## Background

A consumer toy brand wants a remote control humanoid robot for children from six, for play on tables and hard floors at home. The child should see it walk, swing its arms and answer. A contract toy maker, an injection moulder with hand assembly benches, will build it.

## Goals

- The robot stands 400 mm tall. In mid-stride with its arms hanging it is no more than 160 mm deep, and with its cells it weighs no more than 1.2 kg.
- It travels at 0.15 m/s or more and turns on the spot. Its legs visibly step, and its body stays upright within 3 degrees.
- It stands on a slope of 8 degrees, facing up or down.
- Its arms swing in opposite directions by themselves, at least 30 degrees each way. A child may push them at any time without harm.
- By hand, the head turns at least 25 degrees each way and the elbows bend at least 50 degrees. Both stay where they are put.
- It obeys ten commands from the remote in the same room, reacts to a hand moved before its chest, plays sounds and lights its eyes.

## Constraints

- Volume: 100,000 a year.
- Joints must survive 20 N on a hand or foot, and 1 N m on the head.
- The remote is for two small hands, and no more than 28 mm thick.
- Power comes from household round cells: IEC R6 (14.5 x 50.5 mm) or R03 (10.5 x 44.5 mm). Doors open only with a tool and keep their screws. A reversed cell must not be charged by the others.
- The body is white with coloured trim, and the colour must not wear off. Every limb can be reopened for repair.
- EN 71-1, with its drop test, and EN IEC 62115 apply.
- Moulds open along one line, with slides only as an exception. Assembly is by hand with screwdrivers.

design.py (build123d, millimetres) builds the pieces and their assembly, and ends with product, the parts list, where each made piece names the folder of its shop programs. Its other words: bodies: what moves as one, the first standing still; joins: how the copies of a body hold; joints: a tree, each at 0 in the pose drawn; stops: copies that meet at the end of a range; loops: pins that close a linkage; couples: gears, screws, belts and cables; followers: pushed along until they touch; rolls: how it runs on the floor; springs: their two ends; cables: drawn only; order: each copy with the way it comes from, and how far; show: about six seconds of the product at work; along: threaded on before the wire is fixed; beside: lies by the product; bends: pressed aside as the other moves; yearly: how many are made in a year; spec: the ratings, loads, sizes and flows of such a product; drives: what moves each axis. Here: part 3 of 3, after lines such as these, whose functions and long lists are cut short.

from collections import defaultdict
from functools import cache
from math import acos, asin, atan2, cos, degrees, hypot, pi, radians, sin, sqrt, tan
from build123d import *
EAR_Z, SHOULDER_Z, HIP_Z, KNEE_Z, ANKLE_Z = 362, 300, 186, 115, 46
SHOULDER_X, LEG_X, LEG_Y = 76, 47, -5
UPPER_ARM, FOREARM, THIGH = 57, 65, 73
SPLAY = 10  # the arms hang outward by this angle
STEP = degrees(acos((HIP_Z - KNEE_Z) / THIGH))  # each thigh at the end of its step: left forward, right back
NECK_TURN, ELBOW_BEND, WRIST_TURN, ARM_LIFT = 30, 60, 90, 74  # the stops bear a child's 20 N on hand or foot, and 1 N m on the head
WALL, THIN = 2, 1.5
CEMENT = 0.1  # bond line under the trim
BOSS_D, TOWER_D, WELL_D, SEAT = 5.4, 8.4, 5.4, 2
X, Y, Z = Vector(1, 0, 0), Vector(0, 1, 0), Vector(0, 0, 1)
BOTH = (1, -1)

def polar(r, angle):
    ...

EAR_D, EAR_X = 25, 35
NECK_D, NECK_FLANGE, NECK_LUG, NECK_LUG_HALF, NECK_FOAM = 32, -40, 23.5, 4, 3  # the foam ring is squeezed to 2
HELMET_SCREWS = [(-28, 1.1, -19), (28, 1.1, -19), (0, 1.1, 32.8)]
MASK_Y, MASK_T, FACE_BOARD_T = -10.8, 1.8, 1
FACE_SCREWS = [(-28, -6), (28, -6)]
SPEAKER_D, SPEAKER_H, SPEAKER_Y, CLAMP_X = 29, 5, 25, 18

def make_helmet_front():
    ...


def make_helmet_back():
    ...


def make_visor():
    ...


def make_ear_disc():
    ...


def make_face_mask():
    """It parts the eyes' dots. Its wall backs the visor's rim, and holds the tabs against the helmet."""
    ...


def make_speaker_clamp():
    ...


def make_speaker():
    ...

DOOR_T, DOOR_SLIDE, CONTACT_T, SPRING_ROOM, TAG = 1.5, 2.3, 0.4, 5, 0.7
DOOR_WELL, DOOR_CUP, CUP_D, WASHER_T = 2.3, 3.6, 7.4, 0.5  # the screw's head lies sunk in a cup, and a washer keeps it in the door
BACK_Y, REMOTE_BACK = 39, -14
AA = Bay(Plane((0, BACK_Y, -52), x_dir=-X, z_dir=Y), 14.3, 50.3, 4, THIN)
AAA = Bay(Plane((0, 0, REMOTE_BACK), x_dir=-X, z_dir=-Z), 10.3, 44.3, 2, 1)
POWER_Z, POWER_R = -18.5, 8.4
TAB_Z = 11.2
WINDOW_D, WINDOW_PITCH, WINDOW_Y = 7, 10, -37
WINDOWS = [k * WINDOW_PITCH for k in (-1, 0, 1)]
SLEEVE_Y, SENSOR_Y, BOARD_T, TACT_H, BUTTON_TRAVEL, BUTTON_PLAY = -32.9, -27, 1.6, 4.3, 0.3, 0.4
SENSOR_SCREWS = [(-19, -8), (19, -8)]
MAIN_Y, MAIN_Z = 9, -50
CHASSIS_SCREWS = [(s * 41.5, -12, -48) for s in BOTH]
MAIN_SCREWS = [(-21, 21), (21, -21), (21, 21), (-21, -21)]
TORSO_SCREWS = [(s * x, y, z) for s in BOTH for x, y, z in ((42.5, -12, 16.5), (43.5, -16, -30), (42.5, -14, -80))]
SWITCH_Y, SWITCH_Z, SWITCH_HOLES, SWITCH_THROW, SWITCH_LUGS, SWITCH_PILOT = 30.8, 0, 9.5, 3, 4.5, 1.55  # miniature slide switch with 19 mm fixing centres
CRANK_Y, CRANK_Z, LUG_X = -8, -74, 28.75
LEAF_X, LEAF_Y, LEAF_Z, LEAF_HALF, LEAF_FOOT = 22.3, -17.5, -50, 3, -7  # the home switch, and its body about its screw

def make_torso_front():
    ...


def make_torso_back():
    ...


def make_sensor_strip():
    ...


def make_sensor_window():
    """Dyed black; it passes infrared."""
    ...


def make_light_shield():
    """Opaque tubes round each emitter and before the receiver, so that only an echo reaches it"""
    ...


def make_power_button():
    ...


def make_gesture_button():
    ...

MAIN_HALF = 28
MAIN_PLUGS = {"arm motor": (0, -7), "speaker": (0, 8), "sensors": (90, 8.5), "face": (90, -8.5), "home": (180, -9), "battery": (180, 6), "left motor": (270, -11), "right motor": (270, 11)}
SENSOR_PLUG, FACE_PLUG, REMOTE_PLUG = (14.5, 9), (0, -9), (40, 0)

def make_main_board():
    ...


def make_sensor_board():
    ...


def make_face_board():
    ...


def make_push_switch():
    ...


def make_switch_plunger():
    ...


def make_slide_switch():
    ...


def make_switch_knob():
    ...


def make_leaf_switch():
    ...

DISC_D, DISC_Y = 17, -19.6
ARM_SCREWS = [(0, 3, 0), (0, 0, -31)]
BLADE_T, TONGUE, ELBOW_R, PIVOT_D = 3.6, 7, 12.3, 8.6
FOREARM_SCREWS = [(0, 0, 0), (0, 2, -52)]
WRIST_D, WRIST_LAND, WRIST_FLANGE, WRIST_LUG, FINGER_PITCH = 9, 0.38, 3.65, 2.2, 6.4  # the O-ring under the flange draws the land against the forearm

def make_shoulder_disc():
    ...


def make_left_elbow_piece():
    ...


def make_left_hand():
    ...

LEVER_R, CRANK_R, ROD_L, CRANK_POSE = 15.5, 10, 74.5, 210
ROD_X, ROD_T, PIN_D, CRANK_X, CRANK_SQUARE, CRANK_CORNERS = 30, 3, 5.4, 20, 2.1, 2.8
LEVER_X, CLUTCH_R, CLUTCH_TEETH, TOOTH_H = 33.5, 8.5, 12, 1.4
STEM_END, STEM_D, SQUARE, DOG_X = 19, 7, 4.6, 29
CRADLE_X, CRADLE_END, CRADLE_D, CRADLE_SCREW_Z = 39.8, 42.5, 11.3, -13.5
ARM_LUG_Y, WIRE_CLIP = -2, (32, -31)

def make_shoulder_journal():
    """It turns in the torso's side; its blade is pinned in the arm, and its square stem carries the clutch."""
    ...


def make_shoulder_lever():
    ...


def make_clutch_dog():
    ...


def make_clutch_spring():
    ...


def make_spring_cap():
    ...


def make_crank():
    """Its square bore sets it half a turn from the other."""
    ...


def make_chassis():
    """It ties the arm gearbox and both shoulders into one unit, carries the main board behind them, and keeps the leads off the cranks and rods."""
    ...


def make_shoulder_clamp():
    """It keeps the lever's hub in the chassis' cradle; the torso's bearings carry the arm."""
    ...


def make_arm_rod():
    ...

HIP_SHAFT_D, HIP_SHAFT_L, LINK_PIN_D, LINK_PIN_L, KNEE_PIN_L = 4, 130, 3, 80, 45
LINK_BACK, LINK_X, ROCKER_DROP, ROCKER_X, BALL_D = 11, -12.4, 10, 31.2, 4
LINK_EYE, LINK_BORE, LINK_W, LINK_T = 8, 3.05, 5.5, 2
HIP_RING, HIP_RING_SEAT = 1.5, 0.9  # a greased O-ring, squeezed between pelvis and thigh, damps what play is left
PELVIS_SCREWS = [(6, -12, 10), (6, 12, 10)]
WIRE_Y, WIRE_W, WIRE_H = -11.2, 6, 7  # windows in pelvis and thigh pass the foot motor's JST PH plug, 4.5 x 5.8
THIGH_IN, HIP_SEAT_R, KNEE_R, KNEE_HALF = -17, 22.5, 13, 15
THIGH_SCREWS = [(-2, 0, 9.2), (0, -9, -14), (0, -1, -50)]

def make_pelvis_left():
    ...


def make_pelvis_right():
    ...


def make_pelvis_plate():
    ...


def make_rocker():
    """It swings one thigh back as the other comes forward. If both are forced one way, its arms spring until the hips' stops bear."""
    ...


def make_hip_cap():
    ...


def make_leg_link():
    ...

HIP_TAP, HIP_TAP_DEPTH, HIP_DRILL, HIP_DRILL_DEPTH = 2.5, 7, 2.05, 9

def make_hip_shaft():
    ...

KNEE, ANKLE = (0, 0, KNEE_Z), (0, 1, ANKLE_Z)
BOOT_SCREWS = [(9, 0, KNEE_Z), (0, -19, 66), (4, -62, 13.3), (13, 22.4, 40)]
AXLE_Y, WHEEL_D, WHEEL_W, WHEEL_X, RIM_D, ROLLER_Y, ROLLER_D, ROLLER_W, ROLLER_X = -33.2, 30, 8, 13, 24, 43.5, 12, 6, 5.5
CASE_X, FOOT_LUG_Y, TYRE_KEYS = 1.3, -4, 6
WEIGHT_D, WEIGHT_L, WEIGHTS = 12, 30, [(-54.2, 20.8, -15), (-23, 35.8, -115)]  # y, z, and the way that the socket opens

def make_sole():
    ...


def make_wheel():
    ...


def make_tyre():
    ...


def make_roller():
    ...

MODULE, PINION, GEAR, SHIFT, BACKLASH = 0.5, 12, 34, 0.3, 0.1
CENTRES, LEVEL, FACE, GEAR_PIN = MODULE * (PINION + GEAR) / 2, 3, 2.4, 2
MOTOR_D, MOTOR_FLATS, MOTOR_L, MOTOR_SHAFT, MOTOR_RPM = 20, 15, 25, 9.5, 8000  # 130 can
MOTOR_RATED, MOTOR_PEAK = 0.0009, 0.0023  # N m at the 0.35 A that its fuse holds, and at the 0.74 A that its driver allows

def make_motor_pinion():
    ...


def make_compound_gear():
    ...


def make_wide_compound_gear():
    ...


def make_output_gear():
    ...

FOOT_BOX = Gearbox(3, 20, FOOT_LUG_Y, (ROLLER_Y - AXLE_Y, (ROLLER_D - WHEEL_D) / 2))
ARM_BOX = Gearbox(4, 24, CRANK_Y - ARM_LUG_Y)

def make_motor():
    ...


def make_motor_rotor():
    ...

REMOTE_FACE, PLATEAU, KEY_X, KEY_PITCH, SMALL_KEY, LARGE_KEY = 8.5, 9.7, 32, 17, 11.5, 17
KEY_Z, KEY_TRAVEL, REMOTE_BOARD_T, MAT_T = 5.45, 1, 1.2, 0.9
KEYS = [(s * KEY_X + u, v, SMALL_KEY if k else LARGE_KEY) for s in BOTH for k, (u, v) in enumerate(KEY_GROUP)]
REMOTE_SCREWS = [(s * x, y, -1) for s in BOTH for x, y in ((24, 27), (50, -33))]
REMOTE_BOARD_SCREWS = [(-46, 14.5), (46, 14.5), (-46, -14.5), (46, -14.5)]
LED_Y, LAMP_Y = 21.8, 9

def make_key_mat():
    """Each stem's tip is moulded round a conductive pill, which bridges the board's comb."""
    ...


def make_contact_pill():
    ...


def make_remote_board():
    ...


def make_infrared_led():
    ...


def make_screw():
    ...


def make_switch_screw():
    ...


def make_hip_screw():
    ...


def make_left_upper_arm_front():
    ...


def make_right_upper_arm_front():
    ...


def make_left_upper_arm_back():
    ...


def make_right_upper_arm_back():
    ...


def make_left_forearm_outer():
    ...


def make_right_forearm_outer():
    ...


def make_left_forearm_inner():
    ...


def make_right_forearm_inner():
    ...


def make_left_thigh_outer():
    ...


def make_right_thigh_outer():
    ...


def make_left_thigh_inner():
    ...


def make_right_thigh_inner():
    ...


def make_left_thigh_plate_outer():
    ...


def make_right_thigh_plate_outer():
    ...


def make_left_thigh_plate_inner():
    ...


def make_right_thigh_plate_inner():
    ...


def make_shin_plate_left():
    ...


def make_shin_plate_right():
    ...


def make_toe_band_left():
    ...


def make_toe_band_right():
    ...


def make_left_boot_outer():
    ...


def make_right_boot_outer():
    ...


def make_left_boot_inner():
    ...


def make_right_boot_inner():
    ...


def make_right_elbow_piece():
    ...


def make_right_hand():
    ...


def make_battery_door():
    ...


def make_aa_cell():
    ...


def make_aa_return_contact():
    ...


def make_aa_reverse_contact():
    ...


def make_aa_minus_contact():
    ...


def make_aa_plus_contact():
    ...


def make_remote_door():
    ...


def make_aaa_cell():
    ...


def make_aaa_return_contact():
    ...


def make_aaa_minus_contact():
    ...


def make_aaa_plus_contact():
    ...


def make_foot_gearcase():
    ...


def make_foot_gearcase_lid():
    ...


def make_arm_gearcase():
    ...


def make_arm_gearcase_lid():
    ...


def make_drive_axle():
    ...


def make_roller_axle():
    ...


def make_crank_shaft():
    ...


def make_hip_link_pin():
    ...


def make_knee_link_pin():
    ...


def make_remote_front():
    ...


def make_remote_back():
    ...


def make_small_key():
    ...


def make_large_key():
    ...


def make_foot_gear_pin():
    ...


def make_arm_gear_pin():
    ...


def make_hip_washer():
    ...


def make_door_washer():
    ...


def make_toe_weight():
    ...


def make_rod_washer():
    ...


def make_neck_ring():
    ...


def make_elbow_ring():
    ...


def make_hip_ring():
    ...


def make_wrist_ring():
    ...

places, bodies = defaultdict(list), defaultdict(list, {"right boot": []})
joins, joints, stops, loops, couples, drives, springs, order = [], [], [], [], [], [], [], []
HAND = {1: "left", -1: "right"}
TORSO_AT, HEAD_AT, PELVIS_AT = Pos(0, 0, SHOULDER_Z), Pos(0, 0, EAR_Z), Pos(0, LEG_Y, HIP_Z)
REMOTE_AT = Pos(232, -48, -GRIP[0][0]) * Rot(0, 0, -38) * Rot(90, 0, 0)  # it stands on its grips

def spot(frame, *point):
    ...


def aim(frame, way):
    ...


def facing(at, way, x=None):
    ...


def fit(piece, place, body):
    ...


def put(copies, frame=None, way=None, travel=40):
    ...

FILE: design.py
def group(name, *steps):
    order.append({"group": name, "steps": list(steps)})
    return "@" + name


def screws(frame, spots, way, body, seat=SEAT, side=1, kind="Screw"):
    """The step that drives a screw along way at each spot; side = -1 mirrors them."""
    way = Vector(side * way.X, way.Y, way.Z)
    return put([fit(kind, frame * facing(Vector(side * x, y, z) - way * seat, -way), body) for x, y, z in spots], frame, -way, 12)


def hinge(name, on, moves, frame, at=(0, 0, 0), axis=X, **more):
    joints.append({"name": name, "type": "hinge", "on": on, "moves": moves, "at": spot(frame, *at), "axis": aim(frame, axis), **more})


def gearbox(box, name, frame, on, output, axle):
    """A motor, its gears and the driven shaft in their case; gives the steps that build it."""
    kind = "Foot" if box.nose else "Arm"
    case, lid = fit(f"{kind} gearcase", frame, on), fit(f"{kind} gearcase lid", frame, on)
    pins = [fit(f"{kind} gear pin", frame * Pos(CENTRES * k, 0, -box.pin / 2), on) for k in range(1, box.stages + 1)]
    train = [(output, fit("Output gear", frame * Pos(0, 0, box.level(-1)), output))]
    train += [(f"{name} gear {k}", fit("Compound gear" if k > 1 else "Wide compound gear", frame * Pos(CENTRES * k, 0, box.level(k)), f"{name} gear {k}")) for k in range(1, box.stages + 1)]
    train += [(f"{name} motor", fit("Motor pinion", frame * Pos(box.motor_x, 0, box.level(box.stages) - 0.2), f"{name} motor"))]
    motor, rotor = (fit(piece, frame * Pos(box.motor_x, 0, box.motor_z), body) for piece, body in (("Motor", on), ("Motor rotor", f"{name} motor")))
    for k, (body, _) in enumerate(train):
        hinge(body, on, body, frame, (CENTRES * k, 0, 0), Z)
    couples.extend({"follows": b, "drive": a, "ratio": -GEAR / PINION, "between": [fast, slow]} for (a, slow), (b, fast) in zip(train, train[1:]))
    joins.extend([[train[0][1], axle, "press"], [train[-1][1], rotor, "press"]])
    gain = box.ratio * 0.92 ** (box.stages + 1)
    drives.append({"joint": output, "by": [motor, rotor], "rated": round(MOTOR_RATED * gain, 3), "peak": round(MOTOR_PEAK * gain, 3), "speed": round(6 * MOTOR_RPM / box.ratio)})
    up, gears = lambda copies: put(copies, frame, Z, 50), [copy for _, copy in train]
    return [put(case), up(pins), up(group(f"{name} output", put(axle), put(gears[0], frame, -Z, 30))), *map(up, gears[1:-2]),
            up(group(f"{name} motor", put([motor, rotor]), up(gears[-1]))), up(gears[-2]), up(lid), screws(frame, [(x, y, 0) for x, y in box.screws], -Z, on)]


def cells(bay, size, door, frame, body):
    """Gives the step for a bay's contacts, and those for its cells and its door."""
    at, turn = frame * bay.plane.location, lambda u: Rot(0, 0, 180 * (u > 0))
    kinds = ["plus", "minus", "return", "reverse", "return"]
    contacts = [fit(f"{size} {kind} contact", at * Pos(u, v, 0) * turn(u), body) for kind, (u, v) in zip(kinds, bay.legs)]
    start = bay.u - CONTACT_T - SPRING_ROOM
    filled = [fit(f"{size} cell", at * facing((start * (-1) ** k, v, bay.axis), -X * (-1) ** k), body) for k, v in enumerate(bay.rows)]
    shut = {"put": [fit(door, at, body)], "path": [aim(at, Y * DOOR_SLIDE), aim(at, Z * 20)]}
    keeper = fit("Door washer", at * Pos(0, bay.screw, -DOOR_CUP - WASHER_T), body)
    return contacts, put(contacts, at, Z, 25), [*(put(c, at, Z, 25) for c in (*filled, keeper)), shut, screws(at, [(0, bay.screw, -DOOR_WELL)], -Z, body, 0)]


def build_head():
    at = HEAD_AT
    front, back, glass, mask = (fit(piece, at, "head") for piece in ("Helmet front", "Helmet back", "Visor", "Face mask"))
    face = fit("Face board", at * facing((0, MASK_Y + MASK_T + FACE_BOARD_T, 0), -Y, X), "head")
    ears = [fit("Ear disc", at * facing((s * (EAR_X - 0.1), 0, 0), s * X), "head") for s in BOTH]
    rear = group("back of head", put(back), put(fit("Speaker", at * facing((0, SPEAKER_Y, 0), -Y, X), "head"), at, -Y),
                 put(fit("Speaker clamp", at * facing((0, SPEAKER_Y - SPEAKER_H, 0), -Y, X), "head"), at, -Y),
                 screws(at, [(s * CLAMP_X, SPEAKER_Y - SPEAKER_H, 0) for s in BOTH], Y, "head"))
    grip = fit("Neck ring", at * Pos(0, 0, NECK_FLANGE + 0.9 - NECK_FOAM / 2), "head")
    hinge("neck", "torso", "head", at, axis=Z, range=[-NECK_TURN, NECK_TURN], holds_by=[grip, "Torso front-1"])
    stops.extend({"joint": "neck", "at": s * NECK_TURN, "between": [front, "Torso front-1"]} for s in BOTH)
    return group("head", put(front), *(put(c, at, Y) for c in (glass, mask, face)), screws(at, [(x, MASK_Y, z) for x, z in FACE_SCREWS], -Y, "head", MASK_T + FACE_BOARD_T),
                 put(ears, at, Y), put(rear, at, Y), screws(at, HELMET_SCREWS, -Y, "head"), {"put": [grip], "in_place": "opened"})  # the ring is stretched over the flange


def crank_pin(s):
    y, z = polar(CRANK_R, CRANK_POSE + 90 * (1 - s))
    return CRANK_Y + y, CRANK_Z + z


def arm_angle(y, z):
    """How far back the lever stands when its rod's lower eye is at (y, z)."""
    span = hypot(y, z)
    return degrees(atan2(-z, -y) - acos((span**2 + LEVER_R**2 - ROD_L**2) / (2 * span * LEVER_R)))


def build_arm(s):
    side, Side = HAND[s], HAND[s].title()
    lever, upper, fore, hand, rod = (f"{side} {body}" for body in ("lever", "upper arm", "forearm", "hand", "rod"))
    angle, over, inward = arm_angle(*crank_pin(s)), Rot(0, 90 * (1 - s), 0), -s * X
    swung = TORSO_AT * Rot(angle, 0, 0)
    arm_at = swung * Pos(s * SHOULDER_X, 0, 0) * Rot(0, -s * SPLAY, 0)
    elbow_at, wrist_at = arm_at * Pos(0, 0, -UPPER_ARM), arm_at * Pos(0, 0, -UPPER_ARM - FOREARM)
    journal, arm, dog = fit("Shoulder journal", swung * Rot(0, 0, 90 * (1 - s)), upper), fit("Shoulder lever", swung * over, lever), fit("Clutch dog", swung * over, f"{side} dog")
    spring, cap = (fit(piece, swung * facing((s * STEM_END, 0, 0), s * X), upper) for piece in ("Clutch spring", "Spring cap"))
    top, low = Vector(0, *polar(-LEVER_R, angle)), Vector(0, *crank_pin(s))
    link = fit("Arm rod", TORSO_AT * facing(low + s * X * ROD_X, s * X, top - low), rod)
    eye = (ROD_X - 0.3, -LEVER_R, 0)
    clutch = group(f"{side} clutch", put(journal), *(put(c, swung, inward) for c in (arm, dog, spring, cap)), screws(swung, [(STEM_END, 0, 0)], X, upper, THIN, s),
                   put(link, swung, inward), put(fit("Rod washer", swung * over * facing(eye, -X), lever), swung, inward), screws(swung, [eye], X, lever, 0.5, s))
    front, back = (fit(f"{Side} upper arm {half}", arm_at, upper) for half in ("front", "back"))
    outer, inner = (fit(f"{Side} forearm {half}", elbow_at, fore) for half in ("outer", "inner"))
    elbow, palm = fit(f"{Side} elbow piece", elbow_at, upper), fit(f"{Side} hand", wrist_at, hand)
    elbow_ring, wrist_ring = fit("Elbow ring", elbow_at * facing((s * (TONGUE - 1.25), 0, 0), X), upper), fit("Wrist ring", wrist_at * Pos(0, 0, WRIST_FLANGE - 0.6), hand)
    forearm = group(f"{side} forearm", put(outer), put(group(f"{side} elbow", put(elbow), put(elbow_ring, arm_at, -inward)), arm_at, inward),
                    put(group(f"{side} hand", put(palm), {"put": [wrist_ring], "in_place": "opened"}), arm_at, inward), put(inner, arm_at, inward),  # that ring is stretched on
                    screws(elbow_at, FOREARM_SCREWS, X, fore, side=s))
    disc = fit("Shoulder disc", arm_at * facing((0, DISC_Y - CEMENT, 0), -Y), upper)
    joins.append([disc, front, "glue"])
    hinge(f"{side} shoulder", "torso", lever, TORSO_AT, (s * LEVER_X, 0, 0))
    hinge(f"{side} rod", "arm crank", rod, TORSO_AT, (s * (ROD_X + ROD_T / 2), low.Y, low.Z))
    loops.append({"between": [rod, lever], "at": spot(TORSO_AT, s * (ROD_X + ROD_T / 2), top.Y, top.Z), "axis": [1, 0, 0]})
    lift = [-ARM_LIFT - angle, ARM_LIFT - angle]
    hinge(f"{side} clutch", lever, upper, TORSO_AT, (s * (LEVER_X + 4), 0, 0), range=lift, holds_by=[dog, arm])
    stops.extend({"joint": f"{side} clutch", "at": end, "between": [journal, half]} for end, half in zip(lift, ("Torso front-1", "Torso back-1")))
    joints.append({"name": f"{side} dog", "type": "slide", "on": upper, "moves": f"{side} dog", "at": spot(TORSO_AT, s * (DOG_X + 1), 0, 0), "axis": tuple(inward), "range": [0, TOOTH_H]})
    followers.append({"joint": f"{side} dog", "between": [dog, arm], "toward": -1})
    springs.append({"copy": spring, "from": [upper, spot(TORSO_AT, s * STEM_END, 0, 0)], "to": [f"{side} dog", spot(TORSO_AT, s * DOG_X, 0, 0)]})
    hinge(f"{side} elbow", upper, fore, elbow_at, axis=-X, range=[0, ELBOW_BEND], holds_by=[elbow_ring, outer])
    hinge(f"{side} wrist", fore, hand, wrist_at, axis=Z, range=[-WRIST_TURN, WRIST_TURN], holds_by=[wrist_ring, outer])
    stops.extend({"joint": f"{side} elbow", "at": end, "between": [inner, elbow]} for end in (0, ELBOW_BEND))
    stops.extend({"joint": f"{side} wrist", "at": k * WRIST_TURN, "between": [palm, inner]} for k in BOTH)
    return group(f"{side} arm", put(front), put(forearm, arm_at, Y, 50), put(clutch, arm_at, Y), put(back, arm_at, Y), screws(arm_at, ARM_SCREWS, -Y, upper, side=s), put(disc, arm_at, -Y, 10))


ARM_BOX_AT = TORSO_AT * facing((0, CRANK_Y, CRANK_Z), X, Z)


def build_arm_drive():
    """Gearbox, arms and main board are built up on the chassis, and go into the torso as one."""
    at, axle = TORSO_AT, fit("Crank shaft", ARM_BOX_AT * Rot(0, 0, CRANK_POSE), "arm crank")
    geared, arms = gearbox(ARM_BOX, "arm", ARM_BOX_AT, "torso", "arm crank", axle), []
    for s in BOTH:
        crank, pin = fit("Crank", at * Pos(0, CRANK_Y, CRANK_Z) * Rot(CRANK_POSE + 90 * (1 - s), 0, 0) * Rot(0, 90 * (1 - s), 0), "arm crank"), (ROD_X + ROD_T + 0.3, *crank_pin(s))
        joins.append([crank, axle, "press"])
        geared.append(put(crank, at, s * X, 15))
        arms += [{"put": [build_arm(s)], "path": [aim(at, s * X * (ROD_T + 0.5)), aim(at, -Y * 60)]},
                 put(fit("Shoulder clamp", at * Pos(s * CRADLE_X, 0, 0), "torso"), at, -Y), screws(at, [(CRADLE_X, 0, CRADLE_SCREW_Z)], Y, "torso", side=s),
                 put(fit("Rod washer", at * facing((s * pin[0], *pin[1:]), s * X), "arm crank"), at, s * X, 8), screws(at, [pin], -X, "arm crank", 0.5, s)]
    return group("arm drive", put(fit("Chassis", at, "torso")), put(group("arm gearbox", *geared), at, -Y), screws(at, [(s * ARM_BOX.lug, ARM_LUG_Y, CRANK_Z + LUG_X) for s in BOTH], Y, "torso"),
                 *arms, put(fit("Main board", MAIN_AT, "torso"), at, Y), screws(at, [(x, MAIN_Y, MAIN_Z + z) for x, z in MAIN_SCREWS], -Y, "torso", BOARD_T))


def thigh_at(s):
    return PELVIS_AT * Pos(s * LEG_X, 0, 0) * Rot(-s * STEP, 0, 0)


def boot_at(s):
    return Pos(s * LEG_X, LEG_Y - s * THIGH * sin(radians(STEP)), 0)


def foot_box_at(s):
    return boot_at(s) * facing((CASE_X, AXLE_Y, WHEEL_D / 2), X, Y)


def build_leg(s):
    """The leg is built up open on its inner halves: the link goes on its knee pin in sight, and the motor's lead is laid in along the seam, its plug through the thigh's window."""
    side, Side, inward = HAND[s], HAND[s].title(), -s * X
    thigh, boot, link, axle, idler = (f"{side} {body}" for body in ("thigh", "boot", "link", "axle", "rollers"))
    upper, at = thigh_at(s), boot_at(s)
    thigh_out, thigh_in, pad_out, pad_in = (fit(f"{Side} thigh {part}", upper, thigh) for part in ("outer", "inner", "plate outer", "plate inner"))
    strut = fit("Leg link", Pos(0, LINK_BACK, 0) * upper * facing((s * LINK_X, 0, 0), s * X, -Z), link)
    drive, runner = fit("Drive axle", at * facing((0, AXLE_Y, WHEEL_D / 2), X), axle), fit("Roller axle", at * facing((0, ROLLER_Y, ROLLER_D / 2), X), idler)
    steps = gearbox(FOOT_BOX, f"{side} foot", foot_box_at(s), boot, axle, drive) + [put(runner, at, X)]
    for k in BOTH:
        wheel, tyre = (fit(piece, at * facing((k * WHEEL_X, AXLE_Y, WHEEL_D / 2), k * X), axle) for piece in ("Wheel", "Tyre"))
        roller = fit("Roller", at * facing((k * ROLLER_X, ROLLER_Y, ROLLER_D / 2), k * X), idler)
        joins.extend([[wheel, drive, "press"], [tyre, wheel, "press"], [roller, runner, "press"]])
        steps += [put([wheel, roller], at, k * X, 15), put(tyre, at, k * X, 15)]
    hinge(idler, boot, idler, at, (0, ROLLER_Y, ROLLER_D / 2), -X)
    wheels.extend([[axle, tyre], [idler, roller]])
    sole = group(f"{side} sole", put(fit("Sole", at, boot)), put(group(f"{side} foot drive", *steps), at, Z),
                 screws(at, [(CASE_X + k * FOOT_BOX.lug, AXLE_Y + LUG_X, WHEEL_D / 2 + FOOT_LUG_Y) for k in BOTH], -Z, boot))
    outer, inner = (fit(f"{Side} boot {half}", at, boot) for half in ("outer", "inner"))
    shields, bands = ([fit(f"{plate} {HAND[k]}", at, boot) for k in (s, -s)] for plate in ("Shin plate", "Toe band"))
    pin = fit("Knee link pin", at * facing((0, LINK_BACK, KNEE_Z), inward), boot)
    slugs = [fit("Toe weight", at * facing((0, y, z), X), boot) for y, z, _ in WEIGHTS]
    joins.extend([plate, shell, "glue"] for plate, shell in zip((pad_out, pad_in, *shields, *bands), (thigh_out, thigh_in, outer, inner, outer, inner)))
    joins.append([pin, inner, "press"])
    knee_eye, hip_eye = (s * (LINK_X + LINK_T / 2), LINK_BACK, KNEE_Z), spot(PELVIS_AT, s * (LEG_X + LINK_X + LINK_T / 2), LINK_BACK, 0)
    if s < 0:  # the chain rises from the right foot and comes down the left leg
        hinge("right knee", boot, thigh, at, KNEE, -X, range=[0, 2 * STEP])
        hinge("right hip", thigh, "torso", upper, range=[0, 2 * STEP])
        hinge(link, boot, link, at, knee_eye)
        loops.append({"between": [link, "torso"], "at": hip_eye, "axis": [1, 0, 0]})
    else:
        hinge("left hip", "torso", thigh, upper, range=[0, 2 * STEP])
        hinge("left knee", thigh, boot, at, KNEE, -X, range=[0, 2 * STEP])
        hinge(link, "torso", link, Pos(hip_eye))
        loops.append({"between": [link, boot], "at": spot(at, *knee_eye), "axis": [1, 0, 0]})
    stops.extend({"joint": f"{side} {joint}", "at": end, "between": [thigh_in, "Hip link pin-1"]} for joint in ("hip", "knee") for end in (0, 2 * STEP))  # the link carries the hip's stops to the knee
    loops.append({"type": "slot", "between": [thigh, "rocker"], "at": spot(ROCKER_AT, s * ROCKER_X, 0, 0), "axis": [1, 0, 0], "along": aim(upper, Vector(s * BALL_DRIFT, 0, 1).normalized())})
    leg = group(f"{side} leg", put(inner), *(put(c, at, -inward, 60) for c in (pin, thigh_in, strut, sole, slugs, thigh_out)), screws(upper, THIGH_SCREWS, X, thigh, side=s),
                put(outer, at, -inward, 60), screws(at, BOOT_SCREWS, X, boot, side=s),
                *(put(c, upper, -Y, 15) for c in (pad_out, pad_in)), *(put(c, at, -Y, 20) for c in shields), *(put(c, at, Z, 25) for c in bands))
    damper = fit("Hip ring", PELVIS_AT * facing((s * (LEG_X + THIGH_IN - (HIP_RING_SEAT + 0.2) / 2), 0, 0), X), "torso")
    end = (s * HIP_SHAFT_L / 2, 0, 0)
    cap = fit("Hip cap", upper * Rot(0, 0, 90 * (1 - s)), thigh)
    joins.append([cap, thigh_out, "glue"])
    # The hip screws go in with thread-locking compound, which is not listed
    return [put(damper, at, -inward, 45), put(leg, at, -inward, 45), put(cap, at, -inward, 12), put(fit("Hip washer", PELVIS_AT * facing(end, s * X), "torso"), at, -inward, 10),
            put(fit("Hip screw", PELVIS_AT * facing(end, s * X) * Pos(0, 0, 0.5), "torso"), at, -inward, 12)]


BALL_DRIFT = ROCKER_DROP / ROCKER_X  # each ball runs outward by this share of its rise between the faces of its slot
ROCKER_AT = PELVIS_AT * Pos(0, 0, -ROCKER_DROP) * Rot(0, 0, -degrees(asin(ROCKER_DROP * tan(radians(STEP)) / ROCKER_X)))


def build_pelvis():
    at = PELVIS_AT
    left, right, plate = (fit(piece, at, "torso") for piece in ("Pelvis left", "Pelvis right", "Pelvis plate"))
    shafts = [fit("Hip shaft", at * facing((0, 0, 0), X), "torso"), fit("Hip link pin", at * facing((0, LINK_BACK, 0), X), "torso")]
    joins.extend([[plate, left, "glue"], *([bar, half, "press"] for bar in shafts for half in (left, right))])
    hinge("rocker", "torso", "rocker", ROCKER_AT, axis=Z)
    return group("legs", put(left), put(shafts, at, -X, 70), put(fit("Rocker", ROCKER_AT, "rocker"), at, -X), put(right, at, -X, 80), screws(at, PELVIS_SCREWS, X, "torso"), put(plate, at, -Y, 20),
                 *build_leg(-1), *build_leg(1))


SENSOR_AT, MAIN_AT = TORSO_AT * facing((0, SENSOR_Y + BOARD_T, 0), -Y, X), TORSO_AT * facing((0, MAIN_Y, MAIN_Z), Y, -X)

def build_robot():
    at = TORSO_AT
    front, back, strip = (fit(piece, at, "torso") for piece in ("Torso front", "Torso back", "Sensor strip"))
    sensors, buttons, switches = fit("Sensor board", SENSOR_AT, "torso"), [], []
    for name, z in (("power button", POWER_Z), ("gesture button", TAB_Z)):
        key_, base, plunger = fit(name.capitalize(), at, name), *(fit(piece, SENSOR_AT * Pos(0, z, BOARD_T), body) for piece, body in (("Push switch", "torso"), ("Switch plunger", name)))
        buttons.append(key_)
        switches.append(put([base, plunger], at, -Y, 10))
        joins.append([base, sensors, "solder"])
        joints.append({"name": name, "type": "slide", "on": "torso", "moves": name, "at": spot(at, 0, SLEEVE_Y - 3, z), "axis": [0, 1, 0], "range": [-BUTTON_PLAY, BUTTON_TRAVEL], "holds_by": [plunger, base]})
        stops.extend([{"joint": name, "at": -BUTTON_PLAY, "between": [key_, front]}, {"joint": name, "at": BUTTON_TRAVEL, "between": [plunger, base]}])
    switch_at = at * facing((0, SWITCH_Y, SWITCH_Z), Y, X)
    case, knob = fit("Slide switch", switch_at, "torso"), fit("Switch knob", switch_at * Pos(SWITCH_THROW / 2, 0, 0), "main switch")
    joints.append({"name": "main switch", "type": "slide", "on": "torso", "moves": "main switch", "at": spot(switch_at, 0, 0, -1), "axis": [-1, 0, 0], "range": [0, SWITCH_THROW], "holds_by": [knob, case]})
    stops.extend({"joint": "main switch", "at": end, "between": [knob, case]} for end in (0, SWITCH_THROW))
    contacts, barbed, loading = cells(AA, "AA", "Battery door", at, "torso")
    joins.extend([c, back, "press"] for c in contacts)
    rear = group("back", put(back), barbed, put([case, knob], at, -Y), screws(at, [(s * SWITCH_HOLES, SWITCH_Y, SWITCH_Z) for s in BOTH], Y, "torso", 0.5, kind="Switch screw"))
    windows = [fit("Sensor window", at * facing((x, WINDOW_Y, 0), -Y), "torso") for x in WINDOWS]
    joins.extend([c, front, "glue"] for c in (strip, *windows))
    return [put(front), put(buttons, at, Y, 60), put(fit("Light shield", at, "torso"), at, Y, 60), put(group("sensors", put(sensors), *switches), at, Y),
            screws(at, [(x, SENSOR_Y, z) for x, z in SENSOR_SCREWS], -Y, "torso", BOARD_T),
            put(fit("Leaf switch", at * Pos(LEAF_X, LEAF_Y, LEAF_Z), "torso"), at, Y), screws(at, [(LEAF_X, LEAF_Y, LEAF_Z)], -Y, "torso", 2.8),
            put(build_arm_drive(), at, Y, 110), screws(at, CHASSIS_SCREWS, -Y, "torso"),
            put(build_head(), at, Y, 60), put(build_pelvis(), at, Y, 130), put(rear, at, Y, 60), screws(at, TORSO_SCREWS, -Y, "torso"),
            put(strip, at, -Y, 15), put(windows, at, -Y, 15), *loading]


def build_remote():
    at, body = REMOTE_AT, "right boot"
    front, back, print_ = (fit(piece, at, body) for piece in ("Remote front", "Remote back", "Remote board"))
    keys, mats = [], [fit("Key mat", at * Pos(s * KEY_X, 0, REMOTE_BOARD_T), body) for s in BOTH]
    pills = [fit("Contact pill", at * Pos(x, y, REMOTE_BOARD_T + KEY_TRAVEL), body) for x, y, _ in KEYS]
    joins.extend([mats[x < 0], pill, "overmould"] for pill, (x, _, _) in zip(pills, KEYS))
    pads = [group(f"{HAND[s]} key mat", put(mats[s < 0]), put([pill for pill, (x, _, _) in zip(pills, KEYS) if s * x > 0], at, -Z, 10)) for s in BOTH]
    for k, (x, y, d) in enumerate(KEYS):
        name, mat = f"remote key {k + 1}", mats[x < 0]
        keys.append(fit("Large key" if d == LARGE_KEY else "Small key", at * Pos(x, y, KEY_Z), name))
        joints.append({"name": name, "type": "slide", "on": body, "moves": name, "at": spot(at, x, y, REMOTE_FACE), "axis": aim(at, -Z), "range": [0, KEY_TRAVEL], "holds_by": [keys[-1], mat]})
        stops.extend([{"joint": name, "at": 0, "between": [keys[-1], front]}, {"joint": name, "at": KEY_TRAVEL, "between": [keys[-1], mat]}])
        bends.append([mat, keys[-1]])
    led = fit("Infrared LED", at * facing((0, LED_Y, -0.25), Y, X), body)
    contacts, barbed, loading = cells(AAA, "AAA", "Remote door", at, body)
    joins.extend([[led, print_, "solder"], *([c, back, "press"] for c in contacts)])
    group("remote", put(front), put(keys, at, -Z, 20), *(put(pad, at, -Z, 20) for pad in pads), put(group("remote board", put(print_), put(led, at, -Z, 10)), at, -Z, 20),
          screws(at, [(x, y, REMOTE_BOARD_T) for x, y in REMOTE_BOARD_SCREWS], Z, body, REMOTE_BOARD_T), put(group("remote back", put(back), barbed), at, -Z, 20),
          screws(at, REMOTE_SCREWS, Z, body), *loading)
    return put("@remote", at, Y, 10)


followers, wheels, bends = [], [], [["Leaf switch-1", "Crank-1"]]
last_steps = build_robot() + [build_remote()]

WHITE, RED, BLACK, GREY, NATURAL = "#f1eff5 plastic", "#c8201a plastic", "#141416 plastic", "#b4b7b8 plastic", "#f4f2e8 plastic"
LIMB_PIECES = ["upper arm front", "upper arm back", "elbow piece", "forearm outer", "forearm inner", "hand", "thigh outer", "thigh inner", "boot outer", "boot inner"]
MADE = {
    ("ABS", WHITE): ["Helmet front", "Helmet back", "Speaker clamp", "Torso front", "Torso back", "Power button", "Gesture button", "Battery door", "Pelvis left", "Pelvis right",
                     "Pelvis plate", "Hip cap", "Sole", "Chassis", "Shoulder clamp", *(f"{side} {piece}" for side in ("Left", "Right") for piece in LIMB_PIECES)],
    ("ABS", RED): ["Ear disc", "Sensor strip", "Shoulder disc", *(f"{side} thigh plate {half}" for side in ("Left", "Right") for half in ("outer", "inner")),
                   "Shin plate left", "Shin plate right", "Toe band left", "Toe band right"],
    ("ABS", BLACK): ["Face mask", "Light shield", "Foot gearcase", "Foot gearcase lid", "Arm gearcase", "Arm gearcase lid", "Wheel", "Small key", "Large key"],
    ("ABS", GREY): ["Remote front", "Remote back", "Remote door"],
    ("PC", "#0c0c0e plastic"): ["Visor", "Sensor window"],
    ("acetal (POM)", NATURAL): ["Motor pinion", "Compound gear", "Wide compound gear", "Output gear", "Shoulder journal", "Shoulder lever", "Clutch dog", "Spring cap", "Crank", "Arm rod", "Rocker", "Roller"],
    ("steel DC01", "zinc steel"): ["Leg link"],
    ("rubber NR", "black rubber"): ["Tyre"],
    ("silicone", "grey rubber"): ["Key mat"],
    ("cold-heading steel C10C", "nickel steel"): ["Drive axle", "Roller axle", "Crank shaft", "Toe weight"],
    ("bolt steel 23MnB4", "nickel steel"): ["Hip shaft", "Hip link pin", "Knee link pin"],
    ("spring steel", "steel"): ["Clutch spring"],
    ("FR4", "green plastic"): ["Main board", "Sensor board", "Face board", "Remote board"],
}
MOTOR = "130 brushed DC motor 3-6 V 1.5 W, knurled shaft, with 100 nF suppressor and resettable thermal cut-out in its end cap"
PUSH, SLIDE = "tactile push switch 6 x 6 x 4.3, 50 mA, self-returning", "miniature slide switch with detent, 3 A, fixing centres 19"
BOUGHT = {
    "Screw": {"bought": "TAPPING 2.6x8"}, "Switch screw": {"bought": "TAPPING 2x6"}, "Hip screw": {"bought": "ISO7045 M2.5x6"}, "Hip washer": {"bought": "ISO7089 M2.5"}, "Rod washer": {"bought": "ISO7089 M3"},
    "Foot gear pin": {"bought": "ISO2338 2x20"}, "Arm gear pin": {"bought": "ISO2338 2x24"}, "Hip ring": {"bought": "ORING 4x1.5"},
    "Contact pill": {"bought": "conductive carbon-silicone contact pill 3 x 0.5, 100 ohm", "finish": "black rubber", "material": "silicone", "grams": 0.005},
    "Door washer": {"bought": "push-on retaining washer for 2.6 mm screws, 5.5 x 0.5", "finish": NATURAL, "material": "PA6", "grams": 0.02},
    "Neck ring": {"bought": "foam ring 31 x 38 x 3", "finish": "grey rubber", "material": "foam", "grams": 0.1}, "Elbow ring": {"bought": "ORING 8x1.5"}, "Wrist ring": {"bought": "ORING 9x1.5"},
    "AA cell": {"bought": "CELL AA", "grams": 23}, "AAA cell": {"bought": "CELL AAA", "grams": 11.5},
    "Infrared LED": {"bought": "infrared LED 5 mm, 940 nm, 0.02 W", "finish": "clear", "grams": 0.3},  # that is its mean load; the LED is a 100 mA type
    "Motor": {"bought": MOTOR, "finish": "zinc steel", "material": "steel", "grams": 12}, "Motor rotor": {"bought": MOTOR, "finish": "steel", "material": "steel", "grams": 5},
    "Speaker": {"bought": "loudspeaker 29 mm, 8 ohm 0.5 W", "finish": "zinc steel", "material": "steel", "grams": 6},
    "Push switch": {"bought": PUSH, "finish": BLACK, "grams": 0.2}, "Switch plunger": {"bought": PUSH, "finish": BLACK, "grams": 0.05},
    "Slide switch": {"bought": SLIDE, "finish": "zinc steel", "material": "steel", "grams": 1.2}, "Switch knob": {"bought": SLIDE, "finish": BLACK, "grams": 0.2},
    "Leaf switch": {"bought": "leaf switch, normally open, 0.5 A", "finish": "brass", "material": "phosphor bronze", "grams": 0.5, "flexible": True},
    **{f"{size} {kind} contact": {"bought": f"{size} battery contact, {form}, barbed leg", "finish": "nickel steel", "material": "spring steel", "grams": grams, "flexible": kind != "plus"}
       for size in ("AA", "AAA") for kind, form, grams in (("minus", "coil spring", 0.6), ("plus", "plate", 0.3), ("return", "coil spring and plate", 1))},
    "AA reverse contact": {"bought": "AA battery contact, plate and coil spring, barbed leg", "finish": "nickel steel", "material": "spring steel", "grams": 1, "flexible": True},
}

# Rails. VM: four AA cells, 6 V, 1.2 A running and 2.7 A at the most, through the 3 A slide switch, the 3 A JST XH plug J1 and a 2 A resettable fuse. The slide switch cuts every drive.
#        3.3 V: one regulator, 0.1 A, for the controller and the sensor and face boards, and one, 0.14 A at full volume, for the amplifier. Remote: two AAA cells, 3 V, 0.05 A in pulses, through a 0.2 A resettable fuse.
# Left and right foot motor: the bridges of U4, by 26 AWG pairs from J2 and J3. Arm motor: U5, from J4. Each bridge brakes, limits its current to 0.74 A and shuts down when hot;
#        each motor has its own resettable fuse, which holds 0.35 A (a motor runs at 0.3) and trips from 0.7, and a thermal cut-out in its end cap, for a jam that draws less.
# Speaker: the bridge amplifier U6, 0.4 W, by a pair from J5. Home switch: an input, by a pair from J6.
# Infrared emitters, receiver and both buttons: six cores from J7. Eyes: five cores from J8. Remote cells: a pair to its J1.
# All plugs go in with the back off; only the battery pair runs to the back, with a service loop that lies behind the chassis.
WIRE_D, SIGNAL_D, CORE_PITCH, PLUG_H = 0.9, 0.8, 2, 2.4
CORES = ("red", "black", "white", "yellow", "green", "blue")
cables = []


def cable(d, colour, *stretches):
    """A cable through stretches of (body, frame, points); it runs straight through its first two points and its last two."""
    marks = [(body, Vector(spot(frame, *p))) for body, frame, points in stretches for p in points]
    ways = [(b[1] - a[1]).normalized() for a, b in zip(marks, marks[1:])]
    heading = [ways[0], ways[0], *((a + b).normalized() for a, b in zip(ways[1:-2], ways[2:-1])), ways[-1], ways[-1]]
    cables.append({"d": d, "finish": f"{colour} plastic", "through": [[body, tuple(p), tuple(round(v, 4) for v in way)] for (body, p), way in zip(marks, heading)]})


def plug(name, core=0):
    """The stretch on which a core leaves its socket on the main board."""
    edge, along = MAIN_PLUGS[name]
    return "torso", MAIN_AT * Rot(0, 0, edge), [(MAIN_HALF + out, along + core * CORE_PITCH / 2, BOARD_T + PLUG_H) for out in (-2, 2)]


def in_torso(*points):
    return "torso", TORSO_AT, points


def cell_tag(row):
    """The points by which a lead reaches the contact of that row of cells."""
    return [(AA.u - 0.5, BACK_Y + AA.floor - AA.base - out, AA.plane.origin.Z + AA.rows[row]) for out in (2.4, TAG)]


def switch_tag(x):
    return [(x, SWITCH_Y - out, SWITCH_Z) for out in (12.5, 10)]


for k, colour in zip(range(-5, 6, 2), CORES):
    cable(SIGNAL_D, colour, plug("sensors", k), in_torso((9 + k / 2, 11, -9), (10, 3 + k / 3, 2 + k / 3), (11.5 - k / 2, -7, 9)),
          ("torso", SENSOR_AT, [(SENSOR_PLUG[0] - k, SENSOR_PLUG[1], -h) for h in (7, PLUG_H)]))
for k, colour in zip(range(-4, 5, 2), CORES):
    cable(SIGNAL_D, colour, plug("face", k), in_torso((-7 + k / 2, 11, -6), (-4, 4 + k / 2, 13), (-2 - k / 2, -1, 30)),
          ("head", HEAD_AT, [(-k, MASK_Y + MASK_T + FACE_BOARD_T + PLUG_H, FACE_PLUG[1] + out) for out in (-3, 2)]))
cable(WIRE_D, "red", in_torso(*cell_tag(0)[::-1], (30.5, 18.5, -66), (29.5, 19.5, -42), (31, 19.8, -30), (25, 17, -14), (8, 14.5, -5), *switch_tag(0)))
for k, colour in zip(BOTH, ("black", "red")):  # red is on pin 1 of each socket
    clip_x, clip_z = WIRE_CLIP
    loop = [(35 + k / 2, 11.5, -49), (clip_x, 8.5 + k / 2, clip_z - 5), (clip_x, 8.5 + k / 2, clip_z + 4), (35, 10.5 + k / 2, -18), (37, 14.5 + k / 2, -25), (37.5, 14.5 + k / 2, -38), (41, 15 + k / 2, -48),
            (37.5, 17 + k / 2, -53), (33.5, 17.8 + k / 2, -45)]
    cable(WIRE_D, colour, plug("battery", 1.25 * k), in_torso(*loop, *([(30.5, 17.8, -36), *cell_tag(-1)] if k > 0 else [(32.3, 18, -30), (26, 15.5, -13), (11, 14, -3), *switch_tag(SWITCH_LUGS)])))
    cable(WIRE_D, colour, plug("home", 2 * k), in_torso((33 + k / 2, 13, -38 - k / 2), (clip_x, 13 + k / 2, clip_z), (29, 12 + k / 2, -22), (23.1, 8, -20.3 + k / 2), (23.1, 1, -20.3 + k / 2),
                                                        (LEAF_X + 1.75 * k, -12, -30), *((LEAF_X + 1.75 * k, LEAF_Y + 1.4, LEAF_Z + up) for up in (9, 6.5))))
    cable(WIRE_D, colour, plug("arm motor", k), in_torso((-35 + k / 2, 11.5, -50), (-clip_x, 9 + k / 2, clip_z - 5), (-clip_x, 9 + k / 2, clip_z + 4), (-28, 9.5, -21 + k / 2), (-23.1, 7.5, -20.3 + k / 2),
                                                         (-23.2, 2.5, -20.3 + k / 2), *((-23.1, CRANK_Y - 6.45 * k + out, z) for out, z in ((1.5, -20.5), (0, -17.5)))))
    cable(SIGNAL_D, colour, plug("speaker", 0.625 * k), in_torso((-33 + k / 2, 13.5, -38.5), (-clip_x, 13.5 + k / 2, clip_z - 3), (-clip_x, 13.5 + k / 2, clip_z + 2), (-25 - k, 14.5, -14), (-12.5 - k, 13, 8), (-5 - k, 7.5, 28)),
          ("head", HEAD_AT, [(-2.5 * k, 11, -2), (-3.5 * k, 13.5, 8.5), *((-3.5 * k, SPEAKER_Y - out, 10.2) for out in (5.5, 3.4))]))
    for s in BOTH:
        side = HAND[s]
        last = [(-23.7, 3, 26), (-23.7, 8, 22), (-23.4, 12.1, 21.5)] if k > 0 else [(-24, 0.5, 24), (-23.9, 8.5, 13), (-23.4, 12.1, 8.9)]
        cable(WIRE_D, colour, plug(f"{side} motor", k),
              ("torso", PELVIS_AT, [(s * 12 - k, 10, 26), (s * 12 - k, 0, 17), (s * 13.5 - k, -4.5, 7), (s * 22, WIRE_Y, 0.6 * k), (s * 33, WIRE_Y, 0.6 * k)]),
              (f"{side} thigh", thigh_at(s), [(-s * 4 + k, -16.5, -9), (k, -16, -32), (k, -10.5, -54), (k, -7.8, -THIGH), (k, -2, -THIGH - 11.5)]),
              (f"{side} boot", boot_at(s), [(k - 2, 0, 88), (k - 5, -4, 54), (k - 15, -3, 34), *last]))
    cable(SIGNAL_D, colour, ("right boot", REMOTE_AT, [*((REMOTE_PLUG[0] + out, k * CORE_PITCH / 2, -PLUG_H) for out in (2, -2)), *((AAA.u + out, k * AAA.rows[-1], z) for out, z in ((4, -1), (0, -0.3)))]))

if __name__ == "__main__":
    def copies(name, piece):
        return [place * piece for place in places[name]]

    assembly = Compound(children=[
        *copies("Torso front", make_torso_front()),  # Torso front
        *copies("Torso back", make_torso_back()),  # Torso back
        *copies("Sensor strip", make_sensor_strip()),  # Sensor strip
        *copies("Sensor board", make_sensor_board()),  # Sensor board
        *copies("Power button", make_power_button()),  # Power button
        *copies("Push switch", make_push_switch()),  # Push switch
        *copies("Switch plunger", make_switch_plunger()),  # Switch plunger
        *copies("Gesture button", make_gesture_button()),  # Gesture button
        *copies("Slide switch", make_slide_switch()),  # Slide switch
        *copies("Switch knob", make_switch_knob()),  # Switch knob
        *copies("AA plus contact", make_aa_plus_contact()),  # AA plus contact
        *copies("AA minus contact", make_aa_minus_contact()),  # AA minus contact
        *copies("AA return contact", make_aa_return_contact()),  # AA return contact
        *copies("AA reverse contact", make_aa_reverse_contact()),  # AA reverse contact
        *copies("AA cell", make_aa_cell()),  # AA cell
        *copies("Battery door", make_battery_door()),  # Battery door
        *copies("Door washer", make_door_washer()),  # Door washer
        *copies("Screw", make_screw()),  # Screw
        *copies("Switch screw", make_switch_screw()),  # Switch screw
        *copies("Main board", make_main_board()),  # Main board
        *copies("Sensor window", make_sensor_window()),  # Sensor window
        *copies("Light shield", make_light_shield()),  # Light shield
        *copies("Chassis", make_chassis()),  # Chassis
        *copies("Shoulder clamp", make_shoulder_clamp()),  # Shoulder clamp
        *copies("Leaf switch", make_leaf_switch()),  # Leaf switch
        *copies("Crank shaft", make_crank_shaft()),  # Crank shaft
        *copies("Arm gearcase", make_arm_gearcase()),  # Arm gearcase
        *copies("Arm gearcase lid", make_arm_gearcase_lid()),  # Arm gearcase lid
        *copies("Arm gear pin", make_arm_gear_pin()),  # Arm gear pin
        *copies("Output gear", make_output_gear()),  # Output gear
        *copies("Compound gear", make_compound_gear()),  # Compound gear
        *copies("Wide compound gear", make_wide_compound_gear()),  # Wide compound gear
        *copies("Motor pinion", make_motor_pinion()),  # Motor pinion
        *copies("Motor", make_motor()),  # Motor
        *copies("Motor rotor", make_motor_rotor()),  # Motor rotor
        *copies("Crank", make_crank()),  # Crank
        *copies("Shoulder journal", make_shoulder_journal()),  # Shoulder journal
        *copies("Shoulder lever", make_shoulder_lever()),  # Shoulder lever
        *copies("Clutch dog", make_clutch_dog()),  # Clutch dog
        *copies("Clutch spring", make_clutch_spring()),  # Clutch spring
        *copies("Spring cap", make_spring_cap()),  # Spring cap
        *copies("Arm rod", make_arm_rod()),  # Arm rod
        *copies("Rod washer", make_rod_washer()),  # Rod washer
        *copies("Left upper arm front", make_left_upper_arm_front()),  # Left upper arm front
        *copies("Left upper arm back", make_left_upper_arm_back()),  # Left upper arm back
        *copies("Left forearm outer", make_left_forearm_outer()),  # Left forearm outer
        *copies("Left forearm inner", make_left_forearm_inner()),  # Left forearm inner
        *copies("Left elbow piece", make_left_elbow_piece()),  # Left elbow piece
        *copies("Left hand", make_left_hand()),  # Left hand
        *copies("Elbow ring", make_elbow_ring()),  # Elbow ring
        *copies("Wrist ring", make_wrist_ring()),  # Wrist ring
        *copies("Shoulder disc", make_shoulder_disc()),  # Shoulder disc
        *copies("Right upper arm front", make_right_upper_arm_front()),  # Right upper arm front
        *copies("Right upper arm back", make_right_upper_arm_back()),  # Right upper arm back
        *copies("Right forearm outer", make_right_forearm_outer()),  # Right forearm outer
        *copies("Right forearm inner", make_right_forearm_inner()),  # Right forearm inner
        *copies("Right elbow piece", make_right_elbow_piece()),  # Right elbow piece
        *copies("Right hand", make_right_hand()),  # Right hand
        *copies("Helmet front", make_helmet_front()),  # Helmet front
        *copies("Helmet back", make_helmet_back()),  # Helmet back
        *copies("Visor", make_visor()),  # Visor
        *copies("Face mask", make_face_mask()),  # Face mask
        *copies("Face board", make_face_board()),  # Face board
        *copies("Ear disc", make_ear_disc()),  # Ear disc
        *copies("Speaker", make_speaker()),  # Speaker
        *copies("Speaker clamp", make_speaker_clamp()),  # Speaker clamp
        *copies("Neck ring", make_neck_ring()),  # Neck ring
        *copies("Pelvis left", make_pelvis_left()),  # Pelvis left
        *copies("Pelvis right", make_pelvis_right()),  # Pelvis right
        *copies("Pelvis plate", make_pelvis_plate()),  # Pelvis plate
        *copies("Hip shaft", make_hip_shaft()),  # Hip shaft
        *copies("Hip link pin", make_hip_link_pin()),  # Hip link pin
        *copies("Rocker", make_rocker()),  # Rocker
        *copies("Right thigh outer", make_right_thigh_outer()),  # Right thigh outer
        *copies("Right thigh inner", make_right_thigh_inner()),  # Right thigh inner
        *copies("Right thigh plate outer", make_right_thigh_plate_outer()),  # Right thigh plate outer
        *copies("Right thigh plate inner", make_right_thigh_plate_inner()),  # Right thigh plate inner
        *copies("Leg link", make_leg_link()),  # Leg link
        *copies("Drive axle", make_drive_axle()),  # Drive axle
        *copies("Roller axle", make_roller_axle()),  # Roller axle
        *copies("Foot gearcase", make_foot_gearcase()),  # Foot gearcase
        *copies("Foot gearcase lid", make_foot_gearcase_lid()),  # Foot gearcase lid
        *copies("Foot gear pin", make_foot_gear_pin()),  # Foot gear pin
        *copies("Wheel", make_wheel()),  # Wheel
        *copies("Tyre", make_tyre()),  # Tyre
        *copies("Roller", make_roller()),  # Roller
        *copies("Sole", make_sole()),  # Sole
        *copies("Right boot outer", make_right_boot_outer()),  # Right boot outer
        *copies("Right boot inner", make_right_boot_inner()),  # Right boot inner
        *copies("Shin plate left", make_shin_plate_left()),  # Shin plate left
        *copies("Shin plate right", make_shin_plate_right()),  # Shin plate right
        *copies("Toe band left", make_toe_band_left()),  # Toe band left
        *copies("Toe band right", make_toe_band_right()),  # Toe band right
        *copies("Knee link pin", make_knee_link_pin()),  # Knee link pin
        *copies("Toe weight", make_toe_weight()),  # Toe weight
        *copies("Hip ring", make_hip_ring()),  # Hip ring
        *copies("Hip cap", make_hip_cap()),  # Hip cap
        *copies("Hip washer", make_hip_washer()),  # Hip washer
        *copies("Hip screw", make_hip_screw()),  # Hip screw
        *copies("Left thigh outer", make_left_thigh_outer()),  # Left thigh outer
        *copies("Left thigh inner", make_left_thigh_inner()),  # Left thigh inner
        *copies("Left thigh plate outer", make_left_thigh_plate_outer()),  # Left thigh plate outer
        *copies("Left thigh plate inner", make_left_thigh_plate_inner()),  # Left thigh plate inner
        *copies("Left boot outer", make_left_boot_outer()),  # Left boot outer
        *copies("Left boot inner", make_left_boot_inner()),  # Left boot inner
        *copies("Remote front", make_remote_front()),  # Remote front
        *copies("Remote back", make_remote_back()),  # Remote back
        *copies("Remote board", make_remote_board()),  # Remote board
        *copies("Key mat", make_key_mat()),  # Key mat
        *copies("Contact pill", make_contact_pill()),  # Contact pill
        *copies("Large key", make_large_key()),  # Large key
        *copies("Small key", make_small_key()),  # Small key
        *copies("Infrared LED", make_infrared_led()),  # Infrared LED
        *copies("AAA plus contact", make_aaa_plus_contact()),  # AAA plus contact
        *copies("AAA minus contact", make_aaa_minus_contact()),  # AAA minus contact
        *copies("AAA return contact", make_aaa_return_contact()),  # AAA return contact
        *copies("AAA cell", make_aaa_cell()),  # AAA cell
        *copies("Remote door", make_remote_door()),  # Remote door
    ])

product = {
    "name": "Devo Robot infrared humanoid toy with remote",
    "yearly": 100000,
    "pieces": {**{name: {"folder": name.lower().replace(" ", "_"), "material": material, "finish": finish} for (material, finish), names in MADE.items() for name in names}, **BOUGHT},
    "bodies": bodies, "joins": joins, "joints": joints, "stops": stops, "loops": loops, "couples": couples, "followers": followers, "springs": springs, "drives": drives,
    "bends": bends,
    "rolls": {"along": [0, -1, 0], "wheels": wheels},
    "cables": cables,
    "order": order + last_steps,
    "beside": ["Remote front-1", "Remote back-1"],
    "show": [{"move": {"remote key 3": KEY_TRAVEL}, "light": True, "seconds": 0.3}, {"move": {"remote key 3": 0, "right hip": 2 * STEP, "arm crank": 180, "roll": 30}, "seconds": 1.2}, {"move": {"right hip": 0, "arm crank": 360, "roll": 60}, "seconds": 1.2},
             {"move": {"neck": 25, "left elbow": 55, "right elbow": 55, "left wrist": 70, "right wrist": -70}, "seconds": 1.2},
             {"move": {"right hip": STEP, "arm crank": 900, "neck": -20, "roll": 400}, "seconds": 2.6, "steady": True}],
    "spec": {"grams": 1070,
             "volts": 6, "size": [None, None, 400],
             "loads": [{"joint": "left elbow", "newtons": 20}, {"joint": "left clutch", "newtons": 20}, {"joint": "neck", "newton_metres": 1}, {"joint": "left wrist", "newton_metres": 0.34}]},
}
product["pieces"]["Hip shaft"]["threads"] = [{"male": False, "d": HIP_TAP, "pitch": 0.45, "from": [0, 0, s * HIP_SHAFT_L / 2], "to": [0, 0, s * (HIP_SHAFT_L / 2 - HIP_TAP_DEPTH)]} for s in BOTH]
